# Overhead irrigation boom for greenhouse bays

**Who and why**
- Plant nurseries that run and repair their own machines. Watering by hand is slow and uneven.
- Product: a self-propelled watering boom that hangs from the house, travels over the crop, parks at the end wall and can be moved sideways there, where the bays are open to each other.

**What it must do**
- Water a crop 7.2 m wide, about 0.4 m below the nozzles, in a bay 8 m clear.
- Travel 2.76 m in the base set, at 2 to 16 m/min. Growers can lengthen the run later.
- Gentle to heavy watering, changed without tools; a separate fine mist; either half of the boom alone.
- At least 35 L/min at 3 bar at the nozzles.
- Feed dosed at 0.5 to 1.5 %.
- Carry 16 kg of water and concentrate, and pull 120 N of supply line.
- Nozzle tips adjustable from 1.15 to 1.30 m above the floor.
- Sideways move of at least 2.2 m by one person, pushing 150 N at most.
- Never leave its track, even if the controls fail.

**What it fits**
- Truss clamps, movable along the house steel, each with two M8 holes 50 mm apart, one above the other; the upper hole is 2.83 m above the floor.
- Water: 4 bar at the tap. Power: 230 V single phase, 400 W at most.
- Warm, wet air with fertiliser; IP23.

**Limits**
- Whole set, dry: 155 kg.
- 300 sets a year, factory cost up to €4,500.
- Wheels, bearings, filter and dosing unit are changed on site with hand tools, without cutting pipe. Wear parts come from trade stock.

The designer's answer:

**What the machine has to carry and pull**

I budget 82 kg for the dry travelling part. With the 16 kg payload that is 98 kg, or 960 N on the wheels. The supply line pulls 120 N. Reaching 16 m/min (0.267 m/s) in one second takes 98 × 0.267 = 26 N. The drive therefore needs about 146 N at the rail, plus rolling resistance. A full-speed run into the end stops carries ½ × 98 × 0.267² = 3.5 J. If the rubber gives about 6.3 mm, the peak is about 1.1 kN.

**One rail or two**

A single rail is cheaper, but the machine then hangs like a scale beam. The 5 kg of concentrate sits 197 mm off centre, a moment of 9.7 N m. With the mass hanging about 0.6 m below the rail, emptying the tank would tilt the machine one degree, or 65 mm at the boom tip. I take two rails on a 650 mm gauge.

The running rails are 33.7 × 3.2 mm pipe, hung at most 1,120 mm apart. In normal running the leading wheel carries at most 340 N, which bends the pipe to about 45 MPa and lets it sag 1.3 mm. The first 1.1 m of the working track hangs at 560 mm: with 1,120 mm there too, a wheel in that span would lift the track's end at the frame by up to 0.26 mm, half the step that a trolley bears. The hangers grip the rail from its outer side, so wheels run on top and keepers pass below.

**Holding 7.8 m of boom level**

Beam, pipes, water and nozzles weigh about 23 N/m. A 60 × 30 × 1.5 mm aluminium tube reaching 3.53 m from its leg would sag about 150 mm at the tip. A deeper beam or a truss adds mass. A stay to a point 2.29 m from the middle leaves a 1.61 m overhang, which sags about 13 mm, half of it from the beam's slope at the stay. The tube lies flat, because the stays hold it up but nothing braces it fore and aft.

The stays are anchored on the legs, so they keep their tension when the height changes. Each leg slides in two U-bolts, and a spring pin finds holes every 50 mm from −50 to +150 mm. A winch would cost more and serve a rare adjustment. Two people lift about 280 N.

**Spray and dosing**

Twenty-six three-way turrets give 0.6, 0.8 or 1.6 L/min each. A second line of 26 single nozzles gives the mist. Nozzles are 300 mm apart, but 400 mm across the middle. At 0.4 m a 110 degree fan is 1.14 m wide, so every point of the crop still lies under three fans.

Two solenoid valves feed the turret halves and two hand valves feed the mist halves. The water-driven injector passes 50 L/min. Both lines on their largest tips take 26 × (1.6 + 0.6) = 57 L/min, so the bypass is opened for that.

**Drive and grip**

A 0.25 kW motor gives 1.7 N m. Through a 15:1 worm and an 18/16 chain it gives 1.7 × 15 × 0.8 × 1.125 × 0.97 = 22 N m at the axle. On 60 mm wheels, 146 N needs 4.4 N m. The inverter limits running torque to 10 N m, or 330 N.

Grip is the real limit. The driven front axle carries between half and 71 % of the weight. At half, with a wet friction of 0.35, it passes 168 N. Driving both axles would help, but needs a second chain, so I keep one.

The axle is 20 mm steel in sealed pillow blocks. The wheel sits 75 mm outside its bearing, so 340 N gives 26 N m and 33 MPa. The EPDM treads are cured onto keyed hubs. Their grooves are 5 mm deep, and keepers 4 mm under the rails stop a wheel climbing out.

**Going sideways without a way to fall**

Curved track would swing the boom through the walls. Instead the carriage parks in a frame that rolls on two cross rails 200 mm above the running rails. A motor here would add cost for a rare move, so it is pushed by hand. A spring bolt, drawn by a cord from the floor, locks it in line.

The open rail ends are the danger. Each side has a gate that falls shut by its own weight, and only the opposite side's cam holds it open. Shut, its buffers stop the leading axle 47 mm before the joint, less the squeeze of the rubber. Magnetic switches also cut the carriage's power while the rails are out of line.

The frame's rails overhang the near cross rail by 460 mm. Its ends therefore slide onto two 16 mm pins on the fixed track, which keep the rails level under the wheels.

**Stopping at the ends**

Limit switches trip 240 mm before the buffers. The one-second ramp takes 0.267 / 2 = 0.134 m. Each switch opens its own direction's line to the inverter. There is no brake on this level track.

**Hose and cable**

The 19 mm bore hose and the mains cable hang together from 12 trolleys, eight along the wall and four behind the carriage. A drum would need swivels for water and power. Each trolley has a roller under the rail, which makes it captive.

**Materials and processes at 300 a year**

The track stays still, so it is S235 pipe and laser-cut plate, welded and galvanised. The carriage is stainless tube, mostly 1.5 to 2 mm thick, which saves moving mass and stands fertiliser. Tubes are sawn and drilled in jigs; where a bolt would crush a thin wall, a sleeve takes the load. The 26 pipe carriers make 7,800 a year, enough for an injection mould. They are drawn along the boom with 0.6 degree draft. Trolleys and transfer wheels share one turned acetal roller. Gearmotor, bearings, chain, valves, nozzles and electrical parts, except the controller board, are bought.

**Assembly and repair**

Cross rails go up first, then the transfer frame. The carriage runs into it before the working track closes the way. Trolleys, boom, stays and the wired control box follow.

For a wheel change the carriage is propped up, because the guard's bolts also hold the bearing. Guard, end screw and set screw come off, and the wheel pulls off outward. The injector lifts out between two union valves. Filter, main valve and regulator come out as one group between the unions of the inlet and check valves.

**Check against the brief**

- 8 m bay: met; 7,808 mm over the end plugs, 96 mm free each side.
- 7.2 m crop width: met on fan overlap; evenness to be tested.
- Travel: met by calculation; 3,258 mm from buffer to buffer. The switches stop a full-speed run about 106 mm short of each end, which leaves about 3.05 m. A run at 2 m/min stops almost where the switch trips, which leaves 3,258 − 2 × 240 = 2,778 mm; with only 2,760 mm between the buffers it would cover about 2.28 m. The hose reaches: its loops behind the carriage are about 1.9 m long, and their rings come at most 0.76 m apart. Each further 1.8 m takes a trolley, a hose loop and 44 mm of parking, so long runs need a longer frame.
- Speed: met by calculation; 15.6 m/min at 50 Hz, with the inverter covering 6 to 52 Hz.
- Spray choices: met for the three rates, the separate line and the halves; how fine a mist its 0.6 L/min fans give is to be tested.
- 35 L/min at 3 bar: missed on a 4 bar tap. The largest tips pass 42 L/min but need about 7 bar at the tap, by estimate. The middle tips, at 21 L/min, need about 4 bar by the same estimate, which leaves nothing over; their pressure without a pump must be measured. A booster pump at the tap, sized on measured losses, must add the 3 bar. Still to be checked: that no more than 2 bar is lost behind the regulator, which gives 5 bar at most, and that the hose and warm PVC before it stand the pump's pressure with the main valve shut. 42 L/min × 3 bar is already 210 W, too much beside the drive within 400 W: may it have its own supply?
- Dosing: met, 0.2 to 2 % up to 50 L/min; with the bypass open the feed is weaker.
- Payload and 120 N pull: to be tested on wet rails; 168 N against 146 N is thin. The climb out of the rails' sag takes at most 4 N, which leaves 18 N, or 1.9 % of the weight, for rolling resistance. If that proves higher, the rear axle must be driven too.
- Tip height: met, 1.12 to 1.32 m.
- Sideways move: met, 2,500 mm. The next bay needs more cross rail, a latch hole and its own track. Push estimated at 115 N, to be tested.
- Staying on the track: to be tested; gates, buffers and keepers work without the controls. The boom has no break-away if it hits something. It would push a person with 330 N when running and up to 500 N when starting, so sprung trip bars along both its sides must cut the drive, with more give than the carriage needs to stop. Neither they nor the other changes in this list are in the model that follows; all of them must be settled before its release.
- Truss clamps: met; two M8 holes 50 mm apart in every hanger that meets the house.
- Power: met by calculation without the booster pump; 330 N × 0.267 m/s is 88 W at the rail, about 114 W at the motor shaft; the losses of motor and inverter and the 60 W control supply fit in the rest.
- IP23: to be tested.
- Warm, wet air with fertiliser: not shown. The painted steel of box, hood, wheel brackets, stay lugs and splice plates, and the aluminium boom where it touches stainless steel, need a corrosion test before release, and a better coat or insulation if they fail it.
- 155 kg: missed, estimated at 183 kg. The heavy track and transfer frame are the price of level joints. The rails must go to 2 mm wall, with wider spigots to fill them, which saves 21 m × (2.41 − 1.56) kg/m = 18 kg. The near cross rail's last 2.4 m, beyond its left stop, carry nothing and must go too: 2.4 m × 1.56 kg/m = 4 kg. How the driven wheel bears on the thinner pipe, and the near rail's shorter length with its hangers, are still to be worked out. The other 6 kg, and what the trip bars and booster pump add, must come out of the rest of the set without letting the frame's joint sag; where is still open.
- Site repair: met for the named parts, with the carriage propped up for wheels and bearings. The four valves on the boom have no unions, so replacing a body means cutting pipe.
- Trade-stock wear parts: met for bearings, chain, valves and nozzles; missed for treads and acetal rollers, which are our own spares. Stock rollers, grooved above the pipe and plain below it, must replace the acetal ones, and a size that fits is still to be found; for the treads, will the buyer accept a spare set with each machine?
- Cost: not costed, so the €4,500 stays open until parts and labour are priced at 300 sets a year, trip bars and pump included. Hand transfer, one driven axle, the shared roller and galvanised track serve it.

The joint between frame and track must be levelled to 0.5 mm at installation, because a towed trolley binds on a step much above that.

design.py (build123d, millimetres) builds the pieces and their assembly, and ends with product, the parts list, where each made piece names the folder of its shop programs. Part 1 of 5:

FILE: design.py
"""Twin-rail greenhouse irrigation boom, parked in its transfer frame: x along the boom, y along the rails, z up from the nozzle tips."""

from collections import defaultdict, namedtuple
from math import acos, asin, atan2, cos, degrees, pi, radians, sin, sqrt, tan

from build123d import *


X, Y, Z = Vector(1, 0, 0), Vector(0, 1, 0), Vector(0, 0, 1)
# A sawn length along Z: w across X, h across Y (None if round). A hole enters at z, from one side.
Tube = namedtuple("Tube", "w h wall length holes", defaults=[()])
Drill = namedtuple("Drill", "z side d through offset", defaults=[False, 0])

# Fasteners and sheet metal
CLEAR = {3: 3.2, 4: 4.5, 5: 5.5, 6: 6.6, 8: 9, 10: 11}
PITCH = {3: 0.5, 4: 0.7, 5: 0.8, 6: 1, 8: 1.25, 10: 1.5}
HEX_HEAD = {6: (10, 4), 8: (13, 5.3), 10: (16, 6.4)}  # ISO 4017: across flats, height
CAP_HEAD = {8: (13, 6)}  # ISO 4762: diameter, key
PAN_HEAD = {3: (5.6, 2.4), 4: (8, 3.1), 4.2: (8, 3.1), 5: (9.5, 3.7)}  # ISO 7045: diameter, height
LOCK_NUT = {6: (5.2, 7), 8: (6.8, 9.2), 10: (8.4, 11.4)}  # ISO 7040: hexagon, overall height
WASHER = {6: (6.4, 12, 1.6), 8: (8.4, 16, 1.6), 10: (10.5, 20, 2)}  # ISO 7089
WHEEL_WASHER = (8.4, 24, 2)  # DIN 9021
LOCK_WASHER = {6: (6.5, 10.8, 2), 8: (8.7, 13.5, 2)}  # wedge-locking pairs, DIN 25201
CLINCH = {4: (5.4, 7.9, 2), 6: (8.7, 11, 4)}  # shank, body, height
SHOULDER_D, SHOULDER_HOLE, SHOULDER_HEAD, SHOULDER_THREAD = 8, 8.2, (13, 5.5), 11  # ISO 7379, M6
TAPPING_PILOT, STANDOFF_D, ANGLE_T, LEAD_CHAMFER, DRILL_POINT = 3.3, 4.2, 2, 0.5, 0.3
BEND_R = {1: 1, 1.2: 1, 2: 2, 3: 4, 4: 5}  # inside radius by thickness
KEY, KEY_SEAT, KEY_HUB = 6, 3.5, 2.8  # DIN 6885
SHORT_SLEEVE, TOW_SLEEVE = Tube(12, None, 2.5, 28.5), Tube(12, None, 1.5, 28.5)
LONG_SLEEVE, BEARING_SLEEVE, ARM_SLEEVE = Tube(12, None, 1.5, 58.5), Tube(18, None, 3.5, 38), Tube(12, None, 2.5, 18.5)
SLEEVE_PLAY, PLUG_RIBS = 0.25, (-11, -8, -5)


def sleeved(zs, side, bolt, sleeve):
    """Bolt holes through a thin tube, opened on one side for a sleeve that keeps it from being crushed."""
    return [hole for z in zs for hole in (Drill(z, side, CLEAR[bolt], True), Drill(z, side, sleeve.w + SLEEVE_PLAY))]


# Carriage
GAUGE = 650
RAIL_X = GAUGE / 2
SIDE_X, SIDE_TOP, SIDE_OVERHANG = 250, 1360, 70
DRIVE_Y, WHEELBASE = -175, 600
IDLE_Y = DRIVE_Y + WHEELBASE
BEARING_H, BEARING_BOLTS, BEARING_FOOT, BEARING_SCREW = 33.3, 95, 14, 14  # UCP204
AXLE_Z = SIDE_TOP + BEARING_H
AXLE_BORE, AXLE_D, AXLE_L, AXLE_TAP, AXLE_DRILL = 20, 19.96, 660, 18, 22
WHEEL_D, WHEEL_RIM, WHEEL_L, GROOVE_R = 60, 70, 80, 24  # the groove lets each rail lie 4 mm off the gauge
HUB_D, HUB_RECESS, HUB_START, HUB_END = 52, 30, -WHEEL_L / 2 - 13, WHEEL_L / 2 + 2
HUB_SEAT, HUB_SCREW = AXLE_L / 2 - RAIL_X, HUB_START + 6.5
WHEEL_KEY, WHEEL_KEY_X, SPROCKET_KEY = 36, 290, 22
SIDE_MEMBER = Tube(40, 40, 2, WHEELBASE + 2 * SIDE_OVERHANG,
                   sleeved([SIDE_OVERHANG + a + s * BEARING_BOLTS / 2 for a in (0, WHEELBASE) for s in (-1, 1)], -Y, 10, BEARING_SLEEVE))
SIDE_BOTTOM = SIDE_TOP - SIDE_MEMBER.h
DROP_POST = Tube(40, 40, 2, 90)
BEAM_TOP = SIDE_BOTTOM - DROP_POST.length
TOW_X, CROSS_TUBE_Y, CROSS_TUBE_Z = 190, (240, 475), SIDE_TOP - SIDE_MEMBER.h / 2
CROSS_TUBE = Tube(30, 30, 1.5, 2 * SIDE_X - SIDE_MEMBER.w, sleeved([SIDE_X - SIDE_MEMBER.w / 2 + TOW_X], X, 8, TOW_SLEEVE))
GUARD_T, GUARD_X, GUARD_H, GUARD_BAR, GUARD_ROOF, GUARD_FOOT, KEEPER_GAP = 3, (-45, 125), 123, 45, 100, 135, 4
END_CAP = (40, 34, BEND_R[GUARD_T])  # backs the guard where the buffer strikes
GUARD_FACE = SIDE_OVERHANG + END_CAP[2] + GUARD_T
STRIKER, STRIKER_SET = Tube(30, 30, 2, 120), 95  # posts, this far inside each axle, that meet the gates and the rear buffers

# Drive and its cover
COVER_W, COVER_H, COVER_FRONT, COVER_SEAM = 400, 210, -225, 14
COVER_L = 430
COVER_Y = COVER_FRONT + COVER_L / 2
HOOD_T, HOOD_FLANGE, HOOD_SCREW_Y, HOOD_SCREW_Z = 1, 28, 197, 45
HOOD_PLAY, HOOD_PAD_D = 2, 14  # all round the tray; rubber pads fill it at the screws
TRAY_W, TRAY_L = [size - 2 * (HOOD_T + HOOD_PLAY) for size in (COVER_W, COVER_L)]
TRAY_T, TRAY_SIDE, TRAY_LIP, AXLE_SLOT = 3, 205, 30, 26
TRAY_GLAND = (-85, -45)
TRAY_BOLT_Y, TRAY_EARTH = (60, 185), (-135, 95)
REDUCER_X, REDUCER_H, REDUCER_FEET, WORM_CENTRES, WORM_RATIO, OUTPUT_D = -30, 50, (60, 70), 40, 15, 18  # NMRV040
REDUCER_FOOT = 7  # with plain holes for bolts and nuts
MOTOR_FLANGE, MOTOR_D, MOTOR_L = 70, 138, 210  # IEC 71 B14
BEARER_X = (REDUCER_X - 60, REDUCER_X + 60)
CHAIN_PITCH, CHAIN_LINKS, CHAIN_ROLLER, CHAIN_X, TOOTH_W = 12.7, 68, 8.51, 55, 7.2  # ISO 08B-1
MOTOR_TEETH, AXLE_TEETH, SPROCKET_L, SPROCKET_HUB, SPROCKET_SCREW = 16, 18, 28, 50, 16
SPROCKET_KEY_X = CHAIN_X + TOOTH_W / 2 - SPROCKET_L / 2
CHAIN_CENTRES = (CHAIN_LINKS - (MOTOR_TEETH + AXLE_TEETH) / 2) / 2 * CHAIN_PITCH
REDUCER_Z = BEAM_TOP + TRAY_T + REDUCER_H
REDUCER_Y = DRIVE_Y + sqrt(CHAIN_CENTRES ** 2 - (AXLE_Z - REDUCER_Z) ** 2)
PULSE_X, PULSE_D, PULSE_W = -150, 80, 12
PULSE_TEETH, PULSE_GAP, PULSE_ROOT = 5, 26, 52  # gaps over two sensor faces wide and three ranges deep
SENSOR_NOSE, SENSOR_GAP = 29, 2
SENSOR_H, SENSOR_Y = AXLE_Z - CROSS_TUBE_Z - CROSS_TUBE.h / 2, IDLE_Y + PULSE_D / 2 + SENSOR_GAP + SENSOR_NOSE
LIMIT_Y, LIMIT_DROP, LIMIT_LEVER, LIMIT_ROLLER, LIMIT_SWING, LIMIT_SCREWS = (-80, 330), 25, 35, 18, 60, (20, 26)
SWITCH_PLATE = (40, 60, 4)

# Track. The first and the last length of each run are drawn; plain lengths go between them on the same spigots
RAIL_D, RAIL_WALL, RAIL_L, RAIL_GAP = 33.7, 3.2, 2000, 3  # DN25 pipe, EN 10255
RAIL_R = RAIL_D / 2
RAIL_Z = AXLE_Z - WHEEL_D / 2 - RAIL_R
TRANSFER_START, WORKING_L = -1000, 1240
JOINT_Y = TRANSFER_START - RAIL_GAP / 2
WORKING_START = [TRANSFER_START - RAIL_GAP - k * WORKING_L for k in (1, 2)]
RAIL_PIN = (6, 32)  # ISO 8752
RAIL_PIN_AT, SPIGOT_L = 12, 160  # pins close to the joint on a long spigot keep the two rail ends level under a wheel
SPIGOT = Tube(26, None, 2, SPIGOT_L, [Drill(SPIGOT_L / 2 + s * RAIL_PIN_AT, X, RAIL_PIN[0], True) for s in (-1, 1)])
# Each further 1.8 m of travel takes a trolley, a loop of hose and 44 mm of transfer rail to park on
TRAVEL, TRANSFER = (-3158, 100), (0, 2500)  # from buffer to buffer; 2778 mm of travel lie between the limit switches
HANGER_T, HANGER_NECK, HANGER_BAR, HANGER_OUT, HANGER_RISE = 8, (-13, 4), 26, 82, 330
HANGER_HEAD, HANGER_HEAD_Z, HANGER_BOLTS = 40, 130, (20, 70)  # two M8, this far under the top
HANGER_PITCH, TRANSFER_HANGER_Y = 560, (-945, -190, 370, 930)  # the first holds the rail close to its joint
BUFFER_D, BUFFER_L, BUFFER_STUD, STOP_W, STOP_REACH, STOP_MOUTH = 30, 30, 20, 56, 68, 35  # 1.1 kN from 98 kg at full speed
FRONT_STOP_Y = DRIVE_Y - GUARD_FACE + TRAVEL[0]
# A limit switch trips 240 mm before the buffers and stays tripped; the inverter's 1 s ramp takes 135 mm
CAM_LEAD, CAM_OVERRUN = 240, 20
CAM_T, CAM_RAMP, CAM_ANGLE, CAM_POSTS, CAM_POST_W, CAM_DROP = 3, 36, 25, 200, 16, 86
CAM_X = (-KEEPER_GAP - CAM_POST_W, 41)
CAM_FLAT = CAM_LEAD + CAM_OVERRUN
CAM_Y = [y + end + s * (CAM_OVERRUN - CAM_FLAT / 2) for y, end, s in zip(LIMIT_Y, TRAVEL, (-1, 1))]
LIMIT_TRIPPED = degrees(acos((SIDE_BOTTOM - LIMIT_DROP - RAIL_Z + CAM_DROP - LIMIT_ROLLER / 2) / LIMIT_LEVER))
CROSS_Y, CROSS_Z, CROSS_L, CROSS_SPLICE = (-540, 440), RAIL_Z + 200, 3000, 60
CROSS_START = (CROSS_SPLICE - CROSS_L, CROSS_SPLICE)
CROSS_HANGER_X, CROSS_HANGER_OUT, CROSS_HANGER_RISE = range(-2700, 2701, 900), 58, 130
ROLLER_D, ROLLER_RIM, ROLLER_W, ROLLER_GROOVE_R, ROLLER_OFFSET = 32, 44, 30, 17.5, 20  # the groove takes the thickest DN25 pipe with its zinc
ROLLER_Z = RAIL_R + ROLLER_D / 2
BALL_BEARING, ROLLER_BORE, ROLLER_SEAT = (12, 24, 6), 20, 23.92  # 6901, sealed, pressed into the acetal
BUSH_D, BUSH_BORE, BUSH_COLLAR, BUSH_SEAT = 11.97, 8.2, 16, 30.2
BUSH_L = ROLLER_OFFSET + BUSH_SEAT / 2
BRACKET_X, BRACKET_W, BRACKET_T, BRACKET_BOLTS = 355, 46, 6, 24
LATCH_X, TIE_X, MEMBER_GAP, MEMBER_L = -300, 300, 3, 830
# Index plungers with M x 1.5 threads. None stays drawn: each springs into the next hole when it is let go
Plunger = namedtuple("Plunger", "thread flats pin stroke knob length")
LATCH, HEIGHT_PIN, PLUNGER_BODY, PLUNGER_PITCH, PIN_PLAY = Plunger(20, 24, 12, 15, 30, 48), Plunger(12, 14, 6, 9, 23, 36), 30, 1.5, 0.5
LATCH_NUT, PLUNGER_BOSS, BOSS_PROUD = (25, 20, 40), (22, 16), 4
CROSS_MEMBER = Tube(40, 30, 3, MEMBER_L,
                    [Drill(MEMBER_L / 2 + s * BRACKET_X + b * BRACKET_BOLTS / 2, X, CLEAR[6], True) for s in (-1, 1) for b in (-1, 1)]
                    + [Drill(MEMBER_L / 2 + LATCH_X, Y, LATCH.thread + PIN_PLAY, True)])
MEMBER_Z = CROSS_Z - RAIL_R - MEMBER_GAP - CROSS_MEMBER.h / 2
TIE_L, TIE_VENT_D, TIE_VENT_AT = CROSS_Y[1] - CROSS_Y[0] - CROSS_MEMBER.w, 10, 15  # vents and drains for galvanising, ISO 14713-2
TRANSFER_TIE = Tube(25, 25, 2, TIE_L, [Drill(z, Y, TIE_VENT_D, True) for z in (TIE_VENT_AT, TIE_L - TIE_VENT_AT)])
FEED_BOX, FEED_BOX_Y, FEED_BOX_BOLTS, FEED_BOX_LUG, FRAME_EARTH_Y = (140, 80, 75), 800, 168, 4, 915
FEED_GLANDS = {"in": (-85, 18, 57), "out": (-85, -18, 14), "left": (85, 18, 25), "right": (85, -18, 25)}  # their mouths
STRINGER_Y = (-995, 950)
LANDING_D, LANDING_L = 16, 100  # the stringers' ends ride onto two pins, which keep the rails level under the wheels
STRINGER = Tube(30, 30, 3, STRINGER_Y[1] - STRINGER_Y[0],
                [Drill(y - STRINGER_Y[0], X, CLEAR[6], True) for y in (FEED_BOX_Y - FEED_BOX_BOLTS / 2, FEED_BOX_Y + FEED_BOX_BOLTS / 2, FRAME_EARTH_Y)])
STRINGER_X, STRINGER_Z = RAIL_X + HANGER_OUT - HANGER_BAR / 2, MEMBER_Z - (CROSS_MEMBER.h + STRINGER.h) / 2
STRINGER_TOP = STRINGER_Z + STRINGER.h / 2
TRANSFER_STOP_X = [end + s * (STRINGER_X + STRINGER.w / 2) for end, s in zip(TRANSFER, (-1, 1))]
GAUGE_TIE = Tube(30, 30, 1.5, 2 * STRINGER_X + STRINGER.w)  # across each pair of rail hangers and the frame's mouth
FRAME_LUG, BUFFER_DROP = (40, 70), 30
CORD_AT, CORD_D, SHEATH_D, ADJUSTER, HANDLE_Z = Vector(-STRINGER_X - 30, 760, STRINGER_Z - STRINGER.h / 2), 2, 5, (-22, 12), 600
TROLLEY_W, TROLLEY_T, TROLLEY_DROP, RING_DROP = 36, 3, 90, 32
UNDER_ROLLER, UNDER_ROLLER_GAP, UNDER_AXLE = (20, 29.5), 2.5, 30  # lets a towed trolley lean, yet nearer the rail than the groove above is deep
UNDER_ROLLER_Z = RAIL_R + UNDER_ROLLER_GAP + UNDER_ROLLER[0] / 2
POWER_D, POWER_BESIDE, RING_W, WALL_SWIVEL = 8, 18, 20, -30  # the mains cable beside the hose in their clamp
TOW_W, TOW_T = 60, 4
WALL_TROLLEY_X, RAIL_TROLLEY_Y = (-2090, -1300, -895, -825, -755, -685, -570, -500), range(850, 600, -70)
TOW_POINT = Vector(TOW_X, CROSS_TUBE_Y[1] + CROSS_TUBE.w / 2 + TOW_T + ROLLER_OFFSET, CROSS_TUBE_Z - ROLLER_Z)
ANCHOR_X, ANCHOR_Y = -2880, 970  # the hose's fixed points
MAINS_PLUG_AT = Vector(ANCHOR_X + 100, CROSS_Y[1] + ROLLER_OFFSET - RAIL_R + POWER_BESIDE, 1280)
WORKING_RAIL = Tube(RAIL_D, None, RAIL_WALL, WORKING_L, [Drill(z, X, RAIL_PIN[0], True) for z in (RAIL_PIN_AT, WORKING_L - RAIL_PIN_AT)])
TRANSFER_RAIL = Tube(RAIL_D, None, RAIL_WALL, RAIL_L, [Drill(ANCHOR_Y - TRANSFER_START, X, CLEAR[8], True)])
CROSS_RAIL = Tube(RAIL_D, None, RAIL_WALL, CROSS_L,
                  [Drill(LATCH_X - CROSS_START[0], -Y, LATCH.pin + PIN_PLAY), Drill(ANCHOR_X - CROSS_START[0], X, CLEAR[8], True)]
                  + [Drill(z, X, RAIL_PIN[0], True) for z in (RAIL_PIN_AT, CROSS_L - RAIL_PIN_AT)])

# The rail joint. On each side a gate falls shut by its weight; only the other side's cam, when the rails are in line, holds it open
GATE_T, GATE_W, GATE_LEG, GATE_ARM, GATE_BAR, GATE_EYE, GATE_AXLE, GATE_SWING = 4, 580, 80, 50, 30, 14, 10, 70
GATE_PIVOT, GATE_TIE, GATE_RISE, GATE_WEB = 25, 93, 28, 25  # pivot and tie from the joint; pivot over the tie and over the web
FINGER_X, FINGER_W, FINGER_OUT, FINGER_DROP = 60, 20, 20, 62
GATE_CAM_W, GATE_CAM_TIP, GATE_CAM_ANGLE = 110, 6, 30
GATE_CAM_DROP = {-1: 40, 1: 49}  # under the pivot: the track's cam and the frame's pass each other
GATE_Z, GATE_BACK = STRINGER_TOP + GAUGE_TIE.h + GATE_RISE, GATE_TIE + GAUGE_TIE.w / 2 + GATE_T - GATE_PIVOT
GATE_BUFFER = GATE_RISE + GAUGE_TIE.h + BUFFER_DROP
TIE_OFFSET = (GAUGE_TIE.w + HANGER_T) / 2
WORKING_HANGER_Y = [JOINT_Y - GATE_TIE + TIE_OFFSET - k * HANGER_PITCH for k in (0, 1, 2, 4)]  # closer near the joint, to keep it level
LINE_UP, LINE_UP_OUT, LINE_UP_SCREWS, LINE_UP_FLOOR, TAB_T = (36, 26, 13), 40, 22, 6, 4  # a switch and its magnet outside each rail

# Boom
PIPE_Z, PIPE_Y, PIPE_D, PIPE_WALL = 90, 80, 25, 1.9  # PVC-U d25 PN16, ISO 1452
SOCKETS = {20: 16, 25: 19, 32: 22}  # depths of solvent sockets, ISO 727
SOCKET, FITTING, RISER_FITTING, GLUE_PLAY, NIPPLE_GAP, SHORT_GAP = SOCKETS[PIPE_D], 33, 39, 0.1, 4, 30
Valve = namedtuple("Valve", "length body union stem handle")
UNION_VALVE, REAR_VALVE = Valve(100, 46, 60, 34, 60), Valve(82, 44, None, 26, 44)
SOLENOID_L, REGULATOR_L, FILTER_L = 134, 124, 144  # over the socket adapters in their 3/4 inch ports
NOZZLE_PITCH, NOZZLE_FIRST, NOZZLE_PORT, TURRET_Y, TURRET_Z = 300, 200, 10, -36, -44
CAP_SEAT, SINGLE_DROP, COIL_X, COIL_TOP, COIL_STEM = 31, 52, 10, 70, 16
NOZZLES_A_SIDE, BOOM_HALF, PIPE_END = 13, 3900, 3860  # for an 8 m bay
NOZZLE_X = [NOZZLE_FIRST + k * NOZZLE_PITCH for k in range(NOZZLES_A_SIDE)]
CAP_ORDER = defaultdict(lambda: ("Green", "Yellow", "Red"), {-2000: ("Yellow", "Red", "Green"), -1700: ("Yellow", "Green", "Red"),
                                                             -200: ("Green", "Red", "Yellow"), 1700: ("Green", "Red", "Yellow")})
CARRIER_X = [153] + [x + 140 for x in NOZZLE_X[:-1]]  # the first pair locates the lines by their valves; the pipes grow outward with heat
CARRIER_W, CARRIER_WALL, CARRIER_PLAY, CARRIER_MOUTH, CARRIER_WEB, DRAFT = 14, 3, 0.3, 23.5, 7, 0.6
LEG_X, LEG_BOLT, SPLICE_BOLT, PLATE_T = 370, 20, 35, 4
SPLICE_BAR = (250, 25, 56.6)
FEED_X, FRONT_START = 710, 85
MANIFOLD_Z = PIPE_Z + 2 * FITTING + NIPPLE_GAP
SUPPORT_X, SUPPORT_SCREWS, SUPPORT_W, SUPPORT_T = (250, 610), 30, 25, 4
STAY_Z, STAY_L, TURNBUCKLE_L, STAY_TAIL = 825, 2000, 300, 18
LUG_W, LUG_L, LUG_T, LUG_BOLTS, LUG_PIN = 50, 75, 4, 26, 43
STAY_RISE = STAY_Z - PIPE_Z - LUG_PIN
STAY_X = LEG_X + LUG_PIN + sqrt(STAY_L ** 2 - STAY_RISE ** 2)
PLUG_D, PLUG_L, PLUG_HEAD = 12.9, 20, 6
STAY = Tube(16, None, 1.5, STAY_L - TURNBUCKLE_L - PLUG_HEAD + STAY_TAIL, [Drill(STAY_TAIL, X, 8.5, True)])
BOOM_BEAM = Tube(60, 30, 1.5, BOOM_HALF,
                 sleeved((LEG_X, STAY_X - LUG_BOLTS / 2, STAY_X + LUG_BOLTS / 2), X, 8, LONG_SLEEVE) + [Drill(SPLICE_BOLT, X, CLEAR[8], True)]
                 + [Drill(x, Y, TAPPING_PILOT) for x in CARRIER_X]
                 + [Drill(x, Y, TAPPING_PILOT, offset=s * SUPPORT_SCREWS / 2) for x in SUPPORT_X for s in (-1, 1)])
BOOM_TOP = PIPE_Z + BOOM_BEAM.h / 2

# Ladder frame and legs
HEIGHT, HEIGHT_STEP, PIN_Z = (-50, 150), 50, 590
U_BOLT_D, U_BOLT_SPAN, U_BOLT_L, CLAMP_PLATE = 8, 68.6, 78, (94, 25, 4)
CLAMP_Z = (490, STAY_Z - LUG_W / 2 + HEIGHT[0] - U_BOLT_D / 2)
STOP_BOLT_Z = CLAMP_Z[0] - U_BOLT_D / 2 - HEIGHT[1] - HEX_HEAD[8][0] / 2
UPRIGHT_FOOT = 430
UPRIGHT = Tube(30, 60, 1.5, BEAM_TOP - UPRIGHT_FOOT,
               [Drill(PIN_Z - UPRIGHT_FOOT, X, HEIGHT_PIN.pin + PIN_PLAY), Drill(PIN_Z - UPRIGHT_FOOT, -X, PLUNGER_BOSS[0])])
LEG = Tube(30, 60, 1.5, 755,
           sleeved([z - BOOM_TOP for z in (BOOM_TOP + LEG_BOLT, STOP_BOLT_Z, STAY_Z - LUG_BOLTS / 2, STAY_Z + LUG_BOLTS / 2)], Y, 8, LONG_SLEEVE)
           + [Drill(PIN_Z - BOOM_TOP - h, X, HEIGHT_PIN.pin + PIN_PLAY, True) for h in range(HEIGHT[0], HEIGHT[1] + 1, HEIGHT_STEP)])
UPRIGHT_X = LEG_X - LEG.w
INSIDE_X = UPRIGHT_X - UPRIGHT.w / 2
VENT_X, VENT_D = 135, 16
TOP_BEAM = Tube(50, 60, 1.5, 2 * INSIDE_X, [Drill(INSIDE_X + s * VENT_X, -X, VENT_D) for s in (-1, 1)])
BEARER = Tube(30, 30, 1.5, 180, sleeved([y - TOP_BEAM.w / 2 for y in TRAY_BOLT_Y], Y, 6, SHORT_SLEEVE))
RUNG, RUNG_Z = Tube(20, 20, 1.5, 2 * INSIDE_X, [Drill(INSIDE_X, -X, TAPPING_PILOT)]), 446
HALF_RUNG, HALF_RUNG_Z = Tube(25, 50, 1.5, 300, [Drill(z, X, CLEAR[6]) for z in (155, 270)]), (700, 970)
POST_X, POST_Y, POST_FOOT, POST_TIE_Z, POST_TIE_T = -400, 75, 335, (540, 880, 1215), 4
STATION, STATION_AT, STATION_SCREWS, STATION_BUTTONS = (70, 150, 55), (-330, 85, 725), 130, (40, -12)
TANK_D, TANK_H, TANK_X, TANK_Z, TANK_NECK, STRAP_W, STRAP_T = 170, 280, 197, 307, 62, 25, 4
HOOP_R, HOOP_GAP = TANK_D / 2 + 1, 0.5
TANK_Y = -RUNG.w / 2 - STRAP_T - HOOP_R

# Dosing circuit behind the upper rung. Its places follow from the lengths of the fittings
CLIP_H, RISER_CLIP_H, CLIP_FLOOR, CLAMP_H, CLAMP_THREAD, ARM = 22, 30, 5, 25, 10, 20
RISER_Y, RISER_FOOT, RISER_TAP_Z, STAND_TAP_Z, HOSE_D, HOSE_TAIL = -RUNG.w / 2 - RISER_CLIP_H, 396, 596, 255, 25, 55
LINE_Z, INJECTOR_L, INJECTOR_D, INJECTOR_TOP, INJECTOR_TIP = 950, 120, 84, 180, -130
VALVED_LEG = 2 * (FITTING + NIPPLE_GAP) + UNION_VALVE.length
BYPASS_Y, INJECTOR_Y, SUPPLY_Y = [RISER_Y + 2 * FITTING + SHORT_GAP + k * VALVED_LEG for k in range(3)]
INJECTOR_X, ARM_X = FITTING + INJECTOR_L / 2, FITTING + INJECTOR_L + UNION_VALVE.length + SHORT_GAP / 2
FILTER_X, RETURN_X = BEARER_X[0] + (BEARER.w + ARM) / 2, ARM_X + SHORT_GAP / 2 + FITTING
REGULATOR_X = RETURN_X - FITTING - NIPPLE_GAP - REGULATOR_L / 2
MAIN_VALVE_X = REGULATOR_X - NIPPLE_GAP - (REGULATOR_L + SOLENOID_L) / 2
SUPPLY_GAP, BYPASS_GAP = MAIN_VALVE_X - SOLENOID_L / 2 - FILTER_X - FITTING, RETURN_X - VALVED_LEG - UNION_VALVE.length
SOLENOID_X = FITTING + SUPPLY_GAP + SOLENOID_L / 2
SUPPLY_CLIP_X, SUPPLY_CLIP_H = FILTER_X + FITTING + SUPPLY_GAP / 2, CLAMP_H + ARM
INLET = Vector(FILTER_X, SUPPLY_Y - VALVED_LEG - FILTER_L - NIPPLE_GAP, LINE_Z + FITTING + BYPASS_GAP + SOCKET)
INLET_CLAMP = INLET - Z * (SOCKET + 12)
INJECTOR_LUG, INJECTOR_SCREWS, INJECTOR_SCREW_Z, PORT_THREAD = 46, 36, 68, 26.67
PIPE_ARM = Tube(ARM, ARM, 1.5, 410, sleeved([y - HALF_RUNG.w / 2 for y in (BYPASS_Y, INJECTOR_Y)], -Y, 6, ARM_SLEEVE))
FILTER_ARM = Tube(ARM, ARM, 1.5, 310, sleeved([ARM_X + ARM / 2 - SUPPLY_CLIP_X], -Y, 6, ARM_SLEEVE))
INLET_ARM_FOOT = 995
INLET_ARM = Tube(ARM, ARM, 1.5, 230, sleeved([INLET_CLAMP.Z - INLET_ARM_FOOT], -Y, 6, ARM_SLEEVE))
GAUGE_AT = Vector(236, -10, HALF_RUNG_Z[0] + HALF_RUNG.h / 2 + SENSOR_H)
RISER = Tube(32, None, 2.4, LINE_Z - RISER_FITTING + SOCKETS[32] - RISER_FOOT, [Drill(RISER_TAP_Z - RISER_FOOT, -X, 18)])
STAND_FOOT = MANIFOLD_Z + FITTING - SOCKETS[20]
STAND_PIPE = Tube(20, None, 1.5, 250, [Drill(STAND_TAP_Z - STAND_FOOT, -X, 14)])  # its capped top is an air cushion
FRONT_PIPE = Tube(PIPE_D, None, PIPE_WALL, PIPE_END - FRONT_START,
                  [Drill(x - FRONT_START, -Y, NOZZLE_PORT) for x in NOZZLE_X] + [Drill(FEED_X - FRONT_START, Y, 16)])
REAR_START = FITTING + SHORT_GAP + REAR_VALVE.length - SOCKET
REAR_PIPE = Tube(PIPE_D, None, PIPE_WALL, PIPE_END - REAR_START, [Drill(x - REAR_START, -Y, NOZZLE_PORT) for x in NOZZLE_X])


def bridging(gap):
    """The pipe between two sockets whose mouths are this far apart."""
    return Tube(PIPE_D, None, PIPE_WALL, gap + 2 * SOCKET)


NIPPLE = bridging(NIPPLE_GAP)
SHORT_PIPE = bridging(SHORT_GAP)
LINK_PIPE = bridging(VALVED_LEG - 2 * FITTING)
BYPASS_PIPE = bridging(BYPASS_GAP)
SUPPLY_PIPE = bridging(SUPPLY_GAP)
CROSSOVER_PIPE = bridging(2 * PIPE_Y - 2 * FITTING)
MANIFOLD_PIPE = bridging(FEED_X - FITTING - SOLENOID_X - SOLENOID_L / 2)

# Control box: its X points to the viewer, Y up, Z from its back to its door
BOX_W, BOX_H, BOX_D, BOX_T, BOX_Y, BOX_Z = 300, 310, 146, 1.2, 90, 490
BOX_BOLTS = [(BOX_Y - POST_Y, v) for v in (-135, 135)]
BOX_POST = Tube(30, 60, 1.5, BEAM_TOP - POST_FOOT, sleeved([BOX_Z + v - POST_FOOT for _, v in BOX_BOLTS], -X, 6, SHORT_SLEEVE))
LOUVRE, LOUVRE_V, LOUVRE_AT = (72, 12, 5), range(42, 120, 24), 66
BUTTON_HOLE, BUTTON_DEPTH, STOP_AT, LAMP_AT, LAMP_D, LAMP_FOOT, LAMP_TIER = 22.5, 36, (-84, 66), (50, 55), 24, 52, 26  # IEC 60947-5-1, 22 mm
GLAND_HOLE, GLAND_U, GLAND_W = 16.2, (-80, -120, -45), range(32, 120, 28)
GLANDS = [(u, w) for u in GLAND_U[:2] for w in GLAND_W] + [(GLAND_U[2], GLAND_W[1])]
GASKET_T, GASKET_SQUEEZE, GASKET_W, DOOR_PLAY, DOOR_LIP = 6, 2, 8, 6, 14
GASKET, GASKET_R = (BOX_W + 4, BOX_H + 4), 2
DOOR_W, DOOR_H = BOX_W + 2 * (DOOR_PLAY + BOX_T), BOX_H + 2 * (DOOR_PLAY + BOX_T)
DOOR_FACE = BOX_D + GASKET_T - GASKET_SQUEEZE + BOX_T
HINGE_V, HINGE_SCREWS, HINGE_LEAF, HINGE_BOX_W, HINGE_DOOR_U = (-100, 100), 24, 4, 122, -134
HINGE_AT = (-DOOR_W / 2 - 6, DOOR_FACE - DOOR_LIP)
LOCK_U, KEEPER_W, KEEPER_T, DOOR_EARTH, DOOR_BUTTONS = 112, 130, 2, (-90, -60), [(-60, 20), (-15, 20), (30, 20)]
LOCK_REACH = DOOR_FACE - KEEPER_W + KEEPER_T
AERIAL_AT, AERIAL_L, ISOLATOR_AT, ISOLATOR = (0, LAMP_AT[1]), 110, (8, 45), 36
TOUCH_PANEL, TOUCH_SCREEN, TOUCH_AT = (128, 100, 24), (95, 54), (-15, 92)  # 4.3 inch
PANEL, PANEL_SCREWS, PANEL_W, EARTH_AT = (260, 270, 2), (240, 250), 12, (-100, 60)
PANEL_TOP = PANEL_W + PANEL[2]
DIN_RAILS = {"Long DIN rail": (-39, 72, 180), "Short DIN rail": (-90, -40, 76)}  # EN 60715: middle and length
DIN_H = 7.5
DIN_DEVICES = {"Breaker": (-110, 72, 36, 82, 68), "Power supply": (-64, 72, 52, 90, 55), "Contactor": (-14, 72, 45, 58, 57),
               "Radio receiver": (28, 72, 36, 88, 58), "Terminal block": (-90, -40, 48, 50, 42)}  # middle and sizes
INVERTER, INVERTER_AT, INVERTER_SCREWS = (64, 128, 100), (86, 56), 140
BOARD, BOARD_AT, BOARD_W = (130, 80, 1.6), (25, -72), PANEL_W + 12
BOARD_HOLES = [(u, v) for u in (-60, 0, 60) for v in (-35, 35)]
BOARD_PLUGS = {"supply": (-50, 33), "contactor": (-39.5, 33), "panel": (-26.5, 33), "radio": (-11.5, 33),
               "lamp": (11.5, 33), "door": (28.5, 33), "inverter": (47, 33),
               "front limit": (-51.5, -33), "rear limit": (-41, -33), "sensor": (-28, -33), "station": (-12.5, -33),
               "main valve": (11, -33), "left valve": (26, -33), "right valve": (45, -33), "stop": (52, -14)}
VALVE_WAYS, VH_PITCH, VH_PEG, VH_PEG_D = {"main valve": 2, "left valve": 3, "right valve": 4}, 3.96, (-1.5, 3.4), 1.45  # JST VH


# ---------------------------------------------------------------- features that many pieces share

def frame(origin=(0, 0, 0), z=Z, x=None):
    """A plane whose X is the product's x, or else its y, unless another is given."""
    return Plane(origin=origin, z_dir=z, x_dir=x if x is not None else (Y if abs(Vector(z).X) > 0.5 else X))


def block(xs, ys, zs, radius=0, along=Axis.Z, mode=Mode.ADD):
    box = Solid.make_box(*(max(v) - min(v) for v in (xs, ys, zs)), Plane((min(xs), min(ys), min(zs))))
    add(box.fillet(radius, box.edges().filter_by(along)) if radius else box, mode=mode)


def boss(d, way, start, end, at=(0, 0, 0), mode=Mode.ADD):
    add(Solid.make_cylinder(d / 2, end - start, Plane(Vector(at) + way * start, z_dir=way)), mode=mode)


def bore(d, way, start, end, at=(0, 0, 0)):
    boss(d, way, start, end, at, Mode.SUBTRACT)


def blind_hole(d, mouth, way, depth):
    """A level hole that ends in the point of a 118 degree drill."""
    with BuildSketch(Plane(mouth, x_dir=way, z_dir=Z)) as section:
        Polygon((0, 0), (depth + DRILL_POINT * d, 0), (depth, d / 2), (0, d / 2), align=None)
    revolve(section.sketch.faces(), Axis(mouth, way), mode=Mode.SUBTRACT)


def hexagon(flats, way, start, end, at=(0, 0, 0), mode=Mode.ADD):
    with BuildSketch(frame(Vector(at) + way * start, way)) as outline:
        RegularPolygon(flats / 2, 6, major_radius=False)
    extrude(outline.sketch, end - start, mode=mode)


def turned(profile, mode=Mode.ADD):
    """Revolves (radius, z) corners about Z."""
    with BuildSketch(Plane.XZ) as section:
        Polygon(*profile, align=None)
    revolve(section.sketch.faces(), Axis.Z, mode=mode)


def flange(corner, out, up, width, height, t):
    """A square bend and its leg. corner: the middle of the line where the two outer faces would meet."""
    r = BEND_R[t]
    with BuildSketch(Plane(origin=corner, x_dir=out, z_dir=out.cross(up))) as section:
        with Locations((-r - t, r + t)):
            Circle(r + t)
            Circle(r, mode=Mode.SUBTRACT)
        Rectangle(r + t, r + t, align=(Align.MAX, Align.MIN), mode=Mode.INTERSECT)
        with Locations((0, r + t)):
            Rectangle(t, height - r - t, align=(Align.MAX, Align.MIN))
    extrude(section.sketch, width / 2, both=True)


def setback(t):
    return BEND_R[t] + t


def angle_bracket(width, foot, height, t):
    """The foot lies on z = 0 toward -Y; the leg stands with its outer face on y = 0."""
    block((-width / 2, width / 2), (-foot, -setback(t)), (0, t))
    flange((0, 0, 0), Y, Z, width, height, t)


def pan(width, length, side, end, t):
    """A floor on z = 0 with four walls: side high at +-X, end high at +-Y."""
    w, l = width - 2 * setback(t), length - 2 * setback(t)
    block((-w / 2, w / 2), (-l / 2, l / 2), (0, t))
    for s in (-1, 1):
        flange((s * width / 2, 0, 0), X * s, Z, l, side, t)
        flange((0, s * length / 2, 0), Y * s, Z, w, end, t)


def sockets(*ports):
    """Solvent sockets (way, pipe diameter, reach) round the origin."""
    for way, d, reach in ports:
        boss(d + 3, way, 0, reach)
        boss(d + 8, way, reach - SOCKETS[d] + 3, reach)


def waterways(*ports):
    for way, d, reach in ports:
        bore(d - 6, way, 0, reach)
        bore(d + GLUE_PLAY, way, reach - SOCKETS[d], reach)


def in_line(length):
    return [(X * s, PIPE_D, length / 2) for s in (-1, 1)]


def socket_adapters(length):
    """Screwed into both ports of a threaded unit."""
    sockets(*in_line(length))
    for s in (-1, 1):
        hexagon(34, X * s, length / 2 - SOCKET - 3, length / 2 - SOCKET + 5)


def union_nuts(size):
    for s in (-1, 1):
        with BuildSketch(frame(X * s * 20, X * s)) as outline:
            Circle(size.union / 2)
            with PolarLocations(size.union / 2 + 2, 10):
                Circle(4, mode=Mode.SUBTRACT)
        extrude(outline.sketch, 22)


def corner_radius(size):
    """Structural hollow sections to EN 10219 are rounder than thin precision tube."""
    return 2 * size.wall if size.wall >= 3 else size.wall + 0.5


def tube(size):
    with BuildPart() as piece:
        with BuildSketch():
            if size.h:
                RectangleRounded(size.w, size.h, corner_radius(size))
                RectangleRounded(size.w - 2 * size.wall, size.h - 2 * size.wall, corner_radius(size) - size.wall, mode=Mode.SUBTRACT)
            else:
                Circle(size.w / 2)
                Circle(size.w / 2 - size.wall, mode=Mode.SUBTRACT)
        extrude(amount=size.length)
        reach = max(size.w, size.h or 0)
        for hole in size.holes:
            bore(hole.d, hole.side, -reach if hole.through else 0, reach, (hole.offset, 0, hole.z))
    return piece.part


def drilled_plate(length, width, t, holes, d):
    with BuildPart() as plate:
        with BuildSketch():
            RectangleRounded(length, width, 4)
            with Locations(*holes):
                Circle(d / 2, mode=Mode.SUBTRACT)
        extrude(amount=t)
    return plate.part


# ---------------------------------------------------------------- sawn and drilled pieces

def make_working_rail():
    return tube(WORKING_RAIL)


def make_transfer_rail():
    return tube(TRANSFER_RAIL)


def make_cross_rail():
    return tube(CROSS_RAIL)


def make_cross_member():
    return tube(CROSS_MEMBER)


def make_transfer_tie():
    return tube(TRANSFER_TIE)


def make_stringer():
    return tube(STRINGER)


def make_gauge_tie():
    return tube(GAUGE_TIE)


def make_rail_spigot():
    return tube(SPIGOT)


def make_striker():
    return tube(STRIKER)


def make_side_member():
    return tube(SIDE_MEMBER)


def make_drop_post():
    return tube(DROP_POST)


def make_cross_tube():
    return tube(CROSS_TUBE)


def make_top_beam():
    return tube(TOP_BEAM)


def make_bearer():
    return tube(BEARER)


def make_upright():
    return tube(UPRIGHT)


def make_rung():
    return tube(RUNG)


def make_half_rung():
    return tube(HALF_RUNG)


def make_pipe_arm():
    return tube(PIPE_ARM)


def make_filter_arm():
    return tube(FILTER_ARM)


def make_inlet_arm():
    return tube(INLET_ARM)


def make_box_post():
    return tube(BOX_POST)


def make_leg():
    return tube(LEG)


def make_boom_beam():
    return tube(BOOM_BEAM)


def make_stay():
    return tube(STAY)


def make_short_sleeve():
    return tube(SHORT_SLEEVE)


def make_tow_sleeve():
    return tube(TOW_SLEEVE)


def make_long_sleeve():
    return tube(LONG_SLEEVE)


def make_bearing_sleeve():
    return tube(BEARING_SLEEVE)


def make_arm_sleeve():
    return tube(ARM_SLEEVE)


def make_front_pipe():
    return tube(FRONT_PIPE)


def make_rear_pipe():
    return tube(REAR_PIPE)


def make_riser():
    return tube(RISER)


def make_stand_pipe():
    return tube(STAND_PIPE)


def make_nipple():
    return tube(NIPPLE)


def make_short_pipe():
    return tube(SHORT_PIPE)


def make_link_pipe():
    return tube(LINK_PIPE)


def make_bypass_pipe():
    return tube(BYPASS_PIPE)


def make_supply_pipe():
    return tube(SUPPLY_PIPE)


def make_crossover_pipe():
    return tube(CROSSOVER_PIPE)


def make_manifold_pipe():
    return tube(MANIFOLD_PIPE)


# ---------------------------------------------------------------- track and transfer frame

def hanger(out, rise, bolts=(), head=HANGER_BAR):
    """Holds a rail, whose axis is Z, by its outer side, and leaves its top and its underside free."""
    inner, (low, high) = out - HANGER_BAR, HANGER_NECK
    with BuildPart() as plate:
        with BuildSketch() as outline:
            Polygon((0, low), (out, low), (out, rise), (inner, rise), (inner, high), (0, high), align=None)
            fillet(outline.vertices().sort_by_distance((out, low))[0], 20)
            fillet(outline.vertices().sort_by_distance((inner, high))[0], 6)
            if head > HANGER_BAR:
                Polygon((inner, HANGER_HEAD_Z - 20), (inner, rise), (out - head, rise), (out - head, HANGER_HEAD_Z), align=None)
            Circle(RAIL_R, mode=Mode.SUBTRACT)
            for below in bolts:
                with Locations((out - head / 2, rise - below)):
                    Circle(CLEAR[8] / 2, mode=Mode.SUBTRACT)
        extrude(amount=HANGER_T / 2, both=True)
    return plate.part


def make_rail_hanger():
    return hanger(HANGER_OUT, HANGER_RISE, HANGER_BOLTS, HANGER_HEAD)


def make_transfer_hanger():
    return hanger(HANGER_OUT, STRINGER_Z - STRINGER.h / 2 - RAIL_Z)


def make_cross_hanger():
    return hanger(CROSS_HANGER_OUT, CROSS_HANGER_RISE, HANGER_BOLTS)


def make_landing_pin():
    with BuildPart() as pin:
        boss(LANDING_D, Z, 0, LANDING_L)
    return pin.part


def make_stop_lug():
    """An open saddle on a rail, which carries a buffer beside it."""
    with BuildPart() as lug:
        with BuildSketch():
            with Locations((STOP_REACH, 0)):
                Circle(STOP_W / 2)
                Rectangle(STOP_REACH + 15, STOP_W, align=(Align.MAX, Align.CENTER))
                Circle(CLEAR[8] / 2, mode=Mode.SUBTRACT)
            Circle(RAIL_R, mode=Mode.SUBTRACT)
            with Locations((8, 0)):
                Rectangle(STOP_W, STOP_MOUTH, align=(Align.MAX, Align.CENTER), mode=Mode.SUBTRACT)
        extrude(amount=HANGER_T)
    return lug.part


def make_frame_lug():
    """Carries a rear buffer, or the adjuster of the latch's cord."""
    with BuildPart() as lug:
        with BuildSketch():
            with Locations((0, (FRAME_LUG[1] - BUFFER_D) / 2)):
                RectangleRounded(*FRAME_LUG, 6)
            Circle(CLEAR[8] / 2, mode=Mode.SUBTRACT)
        extrude(amount=HANGER_T)
    return lug.part


def make_gate():
    """Drawn shut. The pivot is X and the rail joint lies toward -Y; the legs carry the buffers and bear on the gauge tie."""
    t, half, web = GATE_T, GATE_W / 2, (-GATE_WEB, GATE_T - GATE_WEB)
    back = GATE_BACK - setback(t)
    with BuildPart() as gate:
        block((-half, half), (back - GATE_BAR, back), web)
        block((FINGER_X - FINGER_W / 2, FINGER_X + FINGER_W / 2), (setback(t) - FINGER_OUT, back), web)
        flange((FINGER_X, -FINGER_OUT, web[1]), -Y, -Z, FINGER_W, FINGER_DROP + web[1], t)
        for s in (-1, 1):
            block((s * (half - setback(t) - GATE_ARM), s * (half - setback(t))), (-GATE_EYE, back), web)
            flange((s * half, 0, web[0]), X * s, Z, 2 * GATE_EYE, GATE_WEB + GATE_EYE, t)
            flange((s * SIDE_X, GATE_BACK, web[1]), Y, -Z, GATE_LEG, GATE_BUFFER + BUFFER_D / 2 + web[1], t)
            bore(CLEAR[8], Y, GATE_BACK - t, GATE_BACK, (s * SIDE_X, 0, -GATE_BUFFER))
        bore(CLEAR[6], X, -half, half)
    return gate.part


def make_gate_lug():
    """Stands on the gauge tie, which lies toward +X, and reaches forward to the gate's pivot."""
    front, back = [GATE_TIE - GATE_PIVOT + s * GAUGE_TIE.w / 2 for s in (-1, 1)]
    with BuildPart() as lug:
        with BuildSketch() as outline:
            Polygon((0, -GATE_EYE), (front - GATE_EYE, -GATE_EYE), (front, -GATE_RISE), (back, -GATE_RISE), (back, GATE_EYE), (0, GATE_EYE), align=None)
            fillet(outline.vertices().sort_by_distance((back, GATE_EYE))[0], 30)
            Circle(GATE_EYE)
            Circle(SHOULDER_HOLE / 2, mode=Mode.SUBTRACT)
        extrude(amount=HANGER_T / 2, both=True)
    return lug.part


def make_gate_cam():
    """Its tip is the origin, under the other side's pivot; its root butts on the gauge tie toward +Y."""
    root, ramp = GATE_PIVOT + GATE_TIE - GAUGE_TIE.w / 2, (GATE_CAM_W - GATE_CAM_TIP) / 2 * tan(radians(GATE_CAM_ANGLE))
    half = [(GATE_CAM_TIP / 2, 0), (GATE_CAM_W / 2, ramp), (GATE_CAM_W / 4, root)]
    with BuildPart() as cam:
        with BuildSketch() as outline:
            Polygon(*half, *[(-x, y) for x, y in half[::-1]], align=None)
            fillet(outline.vertices().group_by(Axis.Y)[1], 4)
        extrude(amount=-GATE_T)
    return cam.part


def line_up_holes():
    return [(s * LINE_UP_SCREWS / 2, 0) for s in (-1, 1)]


def make_switch_tab():
    """Butts on the rail toward -X."""
    with BuildPart() as tab:
        with BuildSketch() as outline:
            with Locations((RAIL_R - LINE_UP_OUT, 0)):
                Rectangle(42, LINE_UP[1], align=(Align.MIN, Align.CENTER))
            fillet(outline.vertices().group_by(Axis.X)[-1], 3)
            with Locations(*line_up_holes()):
                Circle(2, mode=Mode.SUBTRACT)
        extrude(amount=TAB_T)
    return tab.part


def make_cam_post():
    """Hangs under the rail's outer half, toward +X, where the keepers pass it."""
    with BuildPart() as post:
        with BuildSketch():
            with Locations((KEEPER_GAP, -CAM_DROP)):
                Rectangle(CAM_POST_W, CAM_DROP - RAIL_R / 2, align=(Align.MIN, Align.MIN))
            Circle(RAIL_R, mode=Mode.SUBTRACT)
        extrude(amount=HANGER_T / 2, both=True)
    return post.part


def make_latch_nut():
    with BuildPart() as nut:
        Box(*LATCH_NUT)
        bore(LATCH.thread, Y, -LATCH_NUT[1], LATCH_NUT[1])
    return nut.part


def make_end_cam():
    run, drop = CAM_RAMP * cos(radians(CAM_ANGLE)), CAM_RAMP * sin(radians(CAM_ANGLE))
    inner = CAM_FLAT / 2 - CAM_T * tan(radians(CAM_ANGLE / 2))
    half = [(CAM_FLAT / 2, 0), (CAM_FLAT / 2 + run, -drop),
            (CAM_FLAT / 2 + run - CAM_T * sin(radians(CAM_ANGLE)), -drop - CAM_T * cos(radians(CAM_ANGLE))), (inner, -CAM_T)]
    with BuildPart() as cam:
        with BuildSketch(Plane.YZ.offset(CAM_X[0])) as section:
            Polygon(*half[::-1], *[(-y, z) for y, z in half], align=None)
            fillet(section.vertices().group_by(Axis.Y)[-2], BEND_R[CAM_T])
            fillet(section.vertices().group_by(Axis.Y)[-1], setback(CAM_T))
        extrude(amount=CAM_X[1] - CAM_X[0], dir=X)
    return cam.part


def make_wheel_bracket():
    drop = CROSS_Z + ROLLER_Z - MEMBER_Z
    with BuildPart() as bracket:
        with BuildSketch() as outline:
            with Locations((0, -drop - 12)):
                Rectangle(BRACKET_W, drop + 52, align=(Align.CENTER, Align.MIN))
            fillet(outline.vertices().group_by(Axis.Y)[-1], BRACKET_W / 2 - 1)
            Circle(CLEAR[8] / 2, mode=Mode.SUBTRACT)
            with Locations((0, -drop)), GridLocations(BRACKET_BOLTS, 1, 2, 1):
                Circle(CLEAR[6] / 2, mode=Mode.SUBTRACT)
        extrude(amount=BRACKET_T)
    return bracket.part


def make_roller():
    with BuildPart() as roller:
        Cylinder(ROLLER_RIM / 2, ROLLER_W)
        Hole(ROLLER_BORE / 2)
        for s in (-1, 1):
            bore(ROLLER_SEAT, Z * s, ROLLER_W / 2 - BALL_BEARING[2], ROLLER_W / 2)
        rims = roller.edges().filter_by(GeomType.CIRCLE).group_by(Axis.Z)
        chamfer(rims[0] + rims[-1], LEAD_CHAMFER)
        Torus(ROLLER_D / 2 + ROLLER_GROOVE_R, ROLLER_GROOVE_R, mode=Mode.SUBTRACT)
    return roller.part


def make_under_roller():
    with BuildPart() as roller:
        boss(UNDER_ROLLER[0], Z, 0, UNDER_ROLLER[1])
        chamfer(roller.edges().sort_by(Axis.Z)[-1], LEAD_CHAMFER)
        Hole(SHOULDER_HOLE / 2)
    return roller.part


def make_roller_bush():
    with BuildPart() as bush:
        boss(BUSH_COLLAR, Z, 0, BUSH_L - BUSH_SEAT)
        boss(BUSH_D, Z, 0, BUSH_L)
        chamfer(bush.edges().sort_by(Axis.Z)[-1], LEAD_CHAMFER)
        bore(BUSH_BORE, Z, 0, BUSH_L)
    return bush.part


def ring_plate(width, t, under_roller=False):
    with BuildPart() as plate:
        angle_bracket(width, ROLLER_OFFSET + t + 12, TROLLEY_DROP + ROLLER_Z + 15, t)
        fillet(plate.edges().filter_by(Axis.Y).group_by(Axis.Z)[-1], 6)
        bore(CLEAR[8], Y, -t, 0, (0, 0, TROLLEY_DROP + ROLLER_Z))
        bore(CLEAR[6], Z, 0, t, (0, -ROLLER_OFFSET - t, 0))
        if under_roller:
            bore(CLEAR[6], Y, -t, 0, (0, 0, TROLLEY_DROP - UNDER_ROLLER_Z))
    return plate.part


def make_trolley_plate():
    return ring_plate(TROLLEY_W, TROLLEY_T, under_roller=True)


def make_tow_plate():
    return ring_plate(TOW_W, TOW_T)


# ---------------------------------------------------------------- carriage

def axle_keys(driven):
    """Middle and length of each key seat."""
    return [(s * WHEEL_KEY_X, WHEEL_KEY) for s in (-1, 1)] + [(SPROCKET_KEY_X, SPROCKET_KEY)] * driven

def axle(driven):
    with BuildPart() as shaft:
        boss(AXLE_D, X, -AXLE_L / 2, AXLE_L / 2)
        chamfer(shaft.edges().filter_by(GeomType.CIRCLE), LEAD_CHAMFER)
        with BuildSketch(Plane.XY.offset(AXLE_BORE / 2 - KEY_SEAT)):
            for x, length in axle_keys(driven):
                with Locations((x, 0)):
                    SlotOverall(length, KEY)
        extrude(amount=KEY, mode=Mode.SUBTRACT)
        for s in (-1, 1):
            bore(8, X * s, AXLE_L / 2 - AXLE_TAP, AXLE_L / 2)
            blind_hole(6.8, X * s * AXLE_L / 2, X * -s, AXLE_DRILL)
    return shaft.part


def make_drive_axle():
    return axle(True)


def make_idle_axle():
    return axle(False)


def make_wheel_hub():
    with BuildPart() as hub:
        boss(HUB_D, Z, HUB_START, HUB_END)
        bore(AXLE_BORE, Z, HUB_START, HUB_SEAT)
        bore(HUB_RECESS, Z, HUB_SEAT, HUB_END)
        rims = hub.edges().filter_by(GeomType.CIRCLE).group_by(Axis.Z)
        chamfer(rims[0] + rims[-1], LEAD_CHAMFER)
        block((0, AXLE_BORE / 2 + KEY_HUB), (-KEY / 2, KEY / 2), (HUB_START, HUB_SEAT), mode=Mode.SUBTRACT)
        bore(6, Y, 0, HUB_D, (0, 0, HUB_SCREW))
    return hub.part


def make_wheel_tread():
    with BuildPart() as tread:
        Cylinder(WHEEL_RIM / 2, WHEEL_L)
        fillet(tread.edges().filter_by(GeomType.CIRCLE), 3)
        Torus(WHEEL_D / 2 + GROOVE_R, GROOVE_R, mode=Mode.SUBTRACT)
        Hole(HUB_D / 2)
    return tread.part


def make_right_guard():
    """Wheel guard, bumper and keeper in one. The origin is under the side member's end, on the striking face."""
    t, half = GUARD_T, SIDE_MEMBER.w / 2
    rail = (RAIL_X - SIDE_X, 0, RAIL_Z - SIDE_BOTTOM + t)
    with BuildPart() as guard:
        angle_bracket(SIDE_MEMBER.w, GUARD_FOOT + setback(t), GUARD_H - setback(t), t)
        block(GUARD_X, (-t, 0), (GUARD_H - GUARD_BAR, GUARD_H - setback(t)))
        flange((sum(GUARD_X) / 2, 0, GUARD_H), Z, -Y, GUARD_X[1] - GUARD_X[0], GUARD_ROOF, t)
        block((half, rail[0]), (-t, 0), (0, rail[2]))  # the keeper reaches under the rail's middle
        block((half, half + t), (-t, 0), (0, setback(t)), mode=Mode.SUBTRACT)  # relief beside the foot's bend
        bore(t, Y, -t, 0, (half + t / 2, 0, setback(t)))
        bore(RAIL_D + 2 * KEEPER_GAP, Y, -t, 0, rail)
        for s in (-1, 1):
            bore(CLEAR[10], Z, 0, t, (0, s * BEARING_BOLTS / 2 - GUARD_FACE, 0))
    return guard.part


def make_left_guard():
    right = make_right_guard()
    with BuildPart() as guard:
        mirror(right, Plane.YZ)
    return guard.part


def make_end_cap():
    with BuildPart() as cap:
        with BuildSketch():
            RectangleRounded(*END_CAP[:2], corner_radius(SIDE_MEMBER))
        extrude(amount=END_CAP[2])
    return cap.part


def make_drive_tray():
    with BuildPart() as tray:
        pan(TRAY_W, TRAY_L, TRAY_SIDE, TRAY_LIP, TRAY_T)
        with BuildSketch(Plane((0, -COVER_Y, 0))):
            with Locations((REDUCER_X, REDUCER_Y)), GridLocations(*REDUCER_FEET, 2, 2):
                SlotOverall(18, CLEAR[6], rotation=90)  # tensions the chain
            with Locations(*[(x, y) for x in BEARER_X for y in TRAY_BOLT_Y]):
                Circle(CLEAR[6] / 2)
            with Locations(TRAY_GLAND):
                Circle(GLAND_HOLE / 2)
            with Locations(TRAY_EARTH):
                Circle(3)
        extrude(amount=TRAY_T, mode=Mode.SUBTRACT)
        with BuildSketch(Plane.YZ):
            with Locations((DRIVE_Y - COVER_Y, TRAY_SIDE)):
                SlotCenterToCenter(2 * (BEAM_TOP + TRAY_SIDE - AXLE_Z), AXLE_SLOT, rotation=90)
            with Locations((0, HOOD_SCREW_Z)), GridLocations(2 * HOOD_SCREW_Y, 1, 2, 1):
                Circle(CLINCH[4][0] / 2)
            with Locations((-130, 75), (130, 75)), GridLocations(16, 1, 5, 1):
                SlotOverall(80, 6, rotation=90)  # the motor's cooling air
        extrude(amount=TRAY_W, both=True, mode=Mode.SUBTRACT)
    return tray.part


def make_drive_hood():
    """Drawn open side up."""
    t, depth, half = HOOD_T, COVER_H - COVER_SEAM, COVER_W / 2
    with BuildPart() as hood:
        pan(COVER_W, COVER_L, HOOD_FLANGE, depth, t)
        for sx in (-1, 1):
            for sy in (-1, 1):
                flange((sx * half, sy * COVER_L / 2, (depth + HOOD_FLANGE + 1) / 2), X * sx, Y * -sy, depth - HOOD_FLANGE - 1, HOOD_FLANGE, t)
        for sy in (-1, 1):
            bore(CLEAR[4], X, -half, half, (0, sy * HOOD_SCREW_Y, COVER_H - HOOD_SCREW_Z))
    return hood.part


def make_pulse_wheel():
    with BuildPart() as wheel:
        with BuildSketch():
            Circle(PULSE_D / 2)
            with PolarLocations(PULSE_ROOT / 2, PULSE_TEETH):
                RectangleRounded(PULSE_GAP, PULSE_GAP, 4, align=(Align.MIN, Align.CENTER), mode=Mode.SUBTRACT)
            Circle(AXLE_BORE / 2, mode=Mode.SUBTRACT)
        extrude(amount=PULSE_W)
        bore(6, X, 0, PULSE_D / 2, (0, 0, PULSE_W / 2))
    return wheel.part


def make_instrument_bracket():
    """Carries the M12 pulse sensor or the G1/4 gauge."""
    with BuildPart() as bracket:
        angle_bracket(32, 20, SENSOR_H + 16, ANGLE_T)
        fillet(bracket.edges().filter_by(Axis.Y).group_by(Axis.Z)[-1], 6)
        bore(13.5, Y, -ANGLE_T, 0, (0, 0, SENSOR_H))
    return bracket.part


def switch_holes():
    return [(s * LIMIT_SCREWS[0] / 2, -LIMIT_DROP - LIMIT_SCREWS[1]) for s in (-1, 1)]


def make_switch_plate():
    with BuildPart() as plate:
        with BuildSketch() as outline:
            Rectangle(*SWITCH_PLATE[:2], align=(Align.CENTER, Align.MAX))
            fillet(outline.vertices().group_by(Axis.Y)[0], 4)
            with Locations(*switch_holes()):
                Circle(2, mode=Mode.SUBTRACT)
        extrude(amount=SWITCH_PLATE[2])
    return plate.part


# ---------------------------------------------------------------- ladder frame and boom

def make_clamp_plate():
    return drilled_plate(*CLAMP_PLATE, [(s * U_BOLT_SPAN / 2, 0) for s in (-1, 1)], CLEAR[8])


def make_plunger_boss():
    with BuildPart() as seat:
        boss(PLUNGER_BOSS[0], Z, 0, PLUNGER_BOSS[1])
        Hole(HEIGHT_PIN.thread / 2)
    return seat.part


def make_splice_bar():
    """Lies inside both boom beams and carries their bending across the joint."""
    with BuildPart() as bar:
        Box(*SPLICE_BAR)
        with GridLocations(2 * SPLICE_BOLT, 1, 2, 1):
            Hole(CLEAR[8] / 2)
    return bar.part


def make_fish_plate():
    span = BOOM_BEAM.h / 2 + LEG_BOLT
    return drilled_plate(LEG.w, span + 28, PLATE_T, [(0, s * span / 2) for s in (-1, 1)], CLEAR[8])


def make_splice_plate():
    return drilled_plate(2 * SPLICE_BOLT + 30, 28, PLATE_T, [(s * SPLICE_BOLT, 0) for s in (-1, 1)], CLEAR[8])
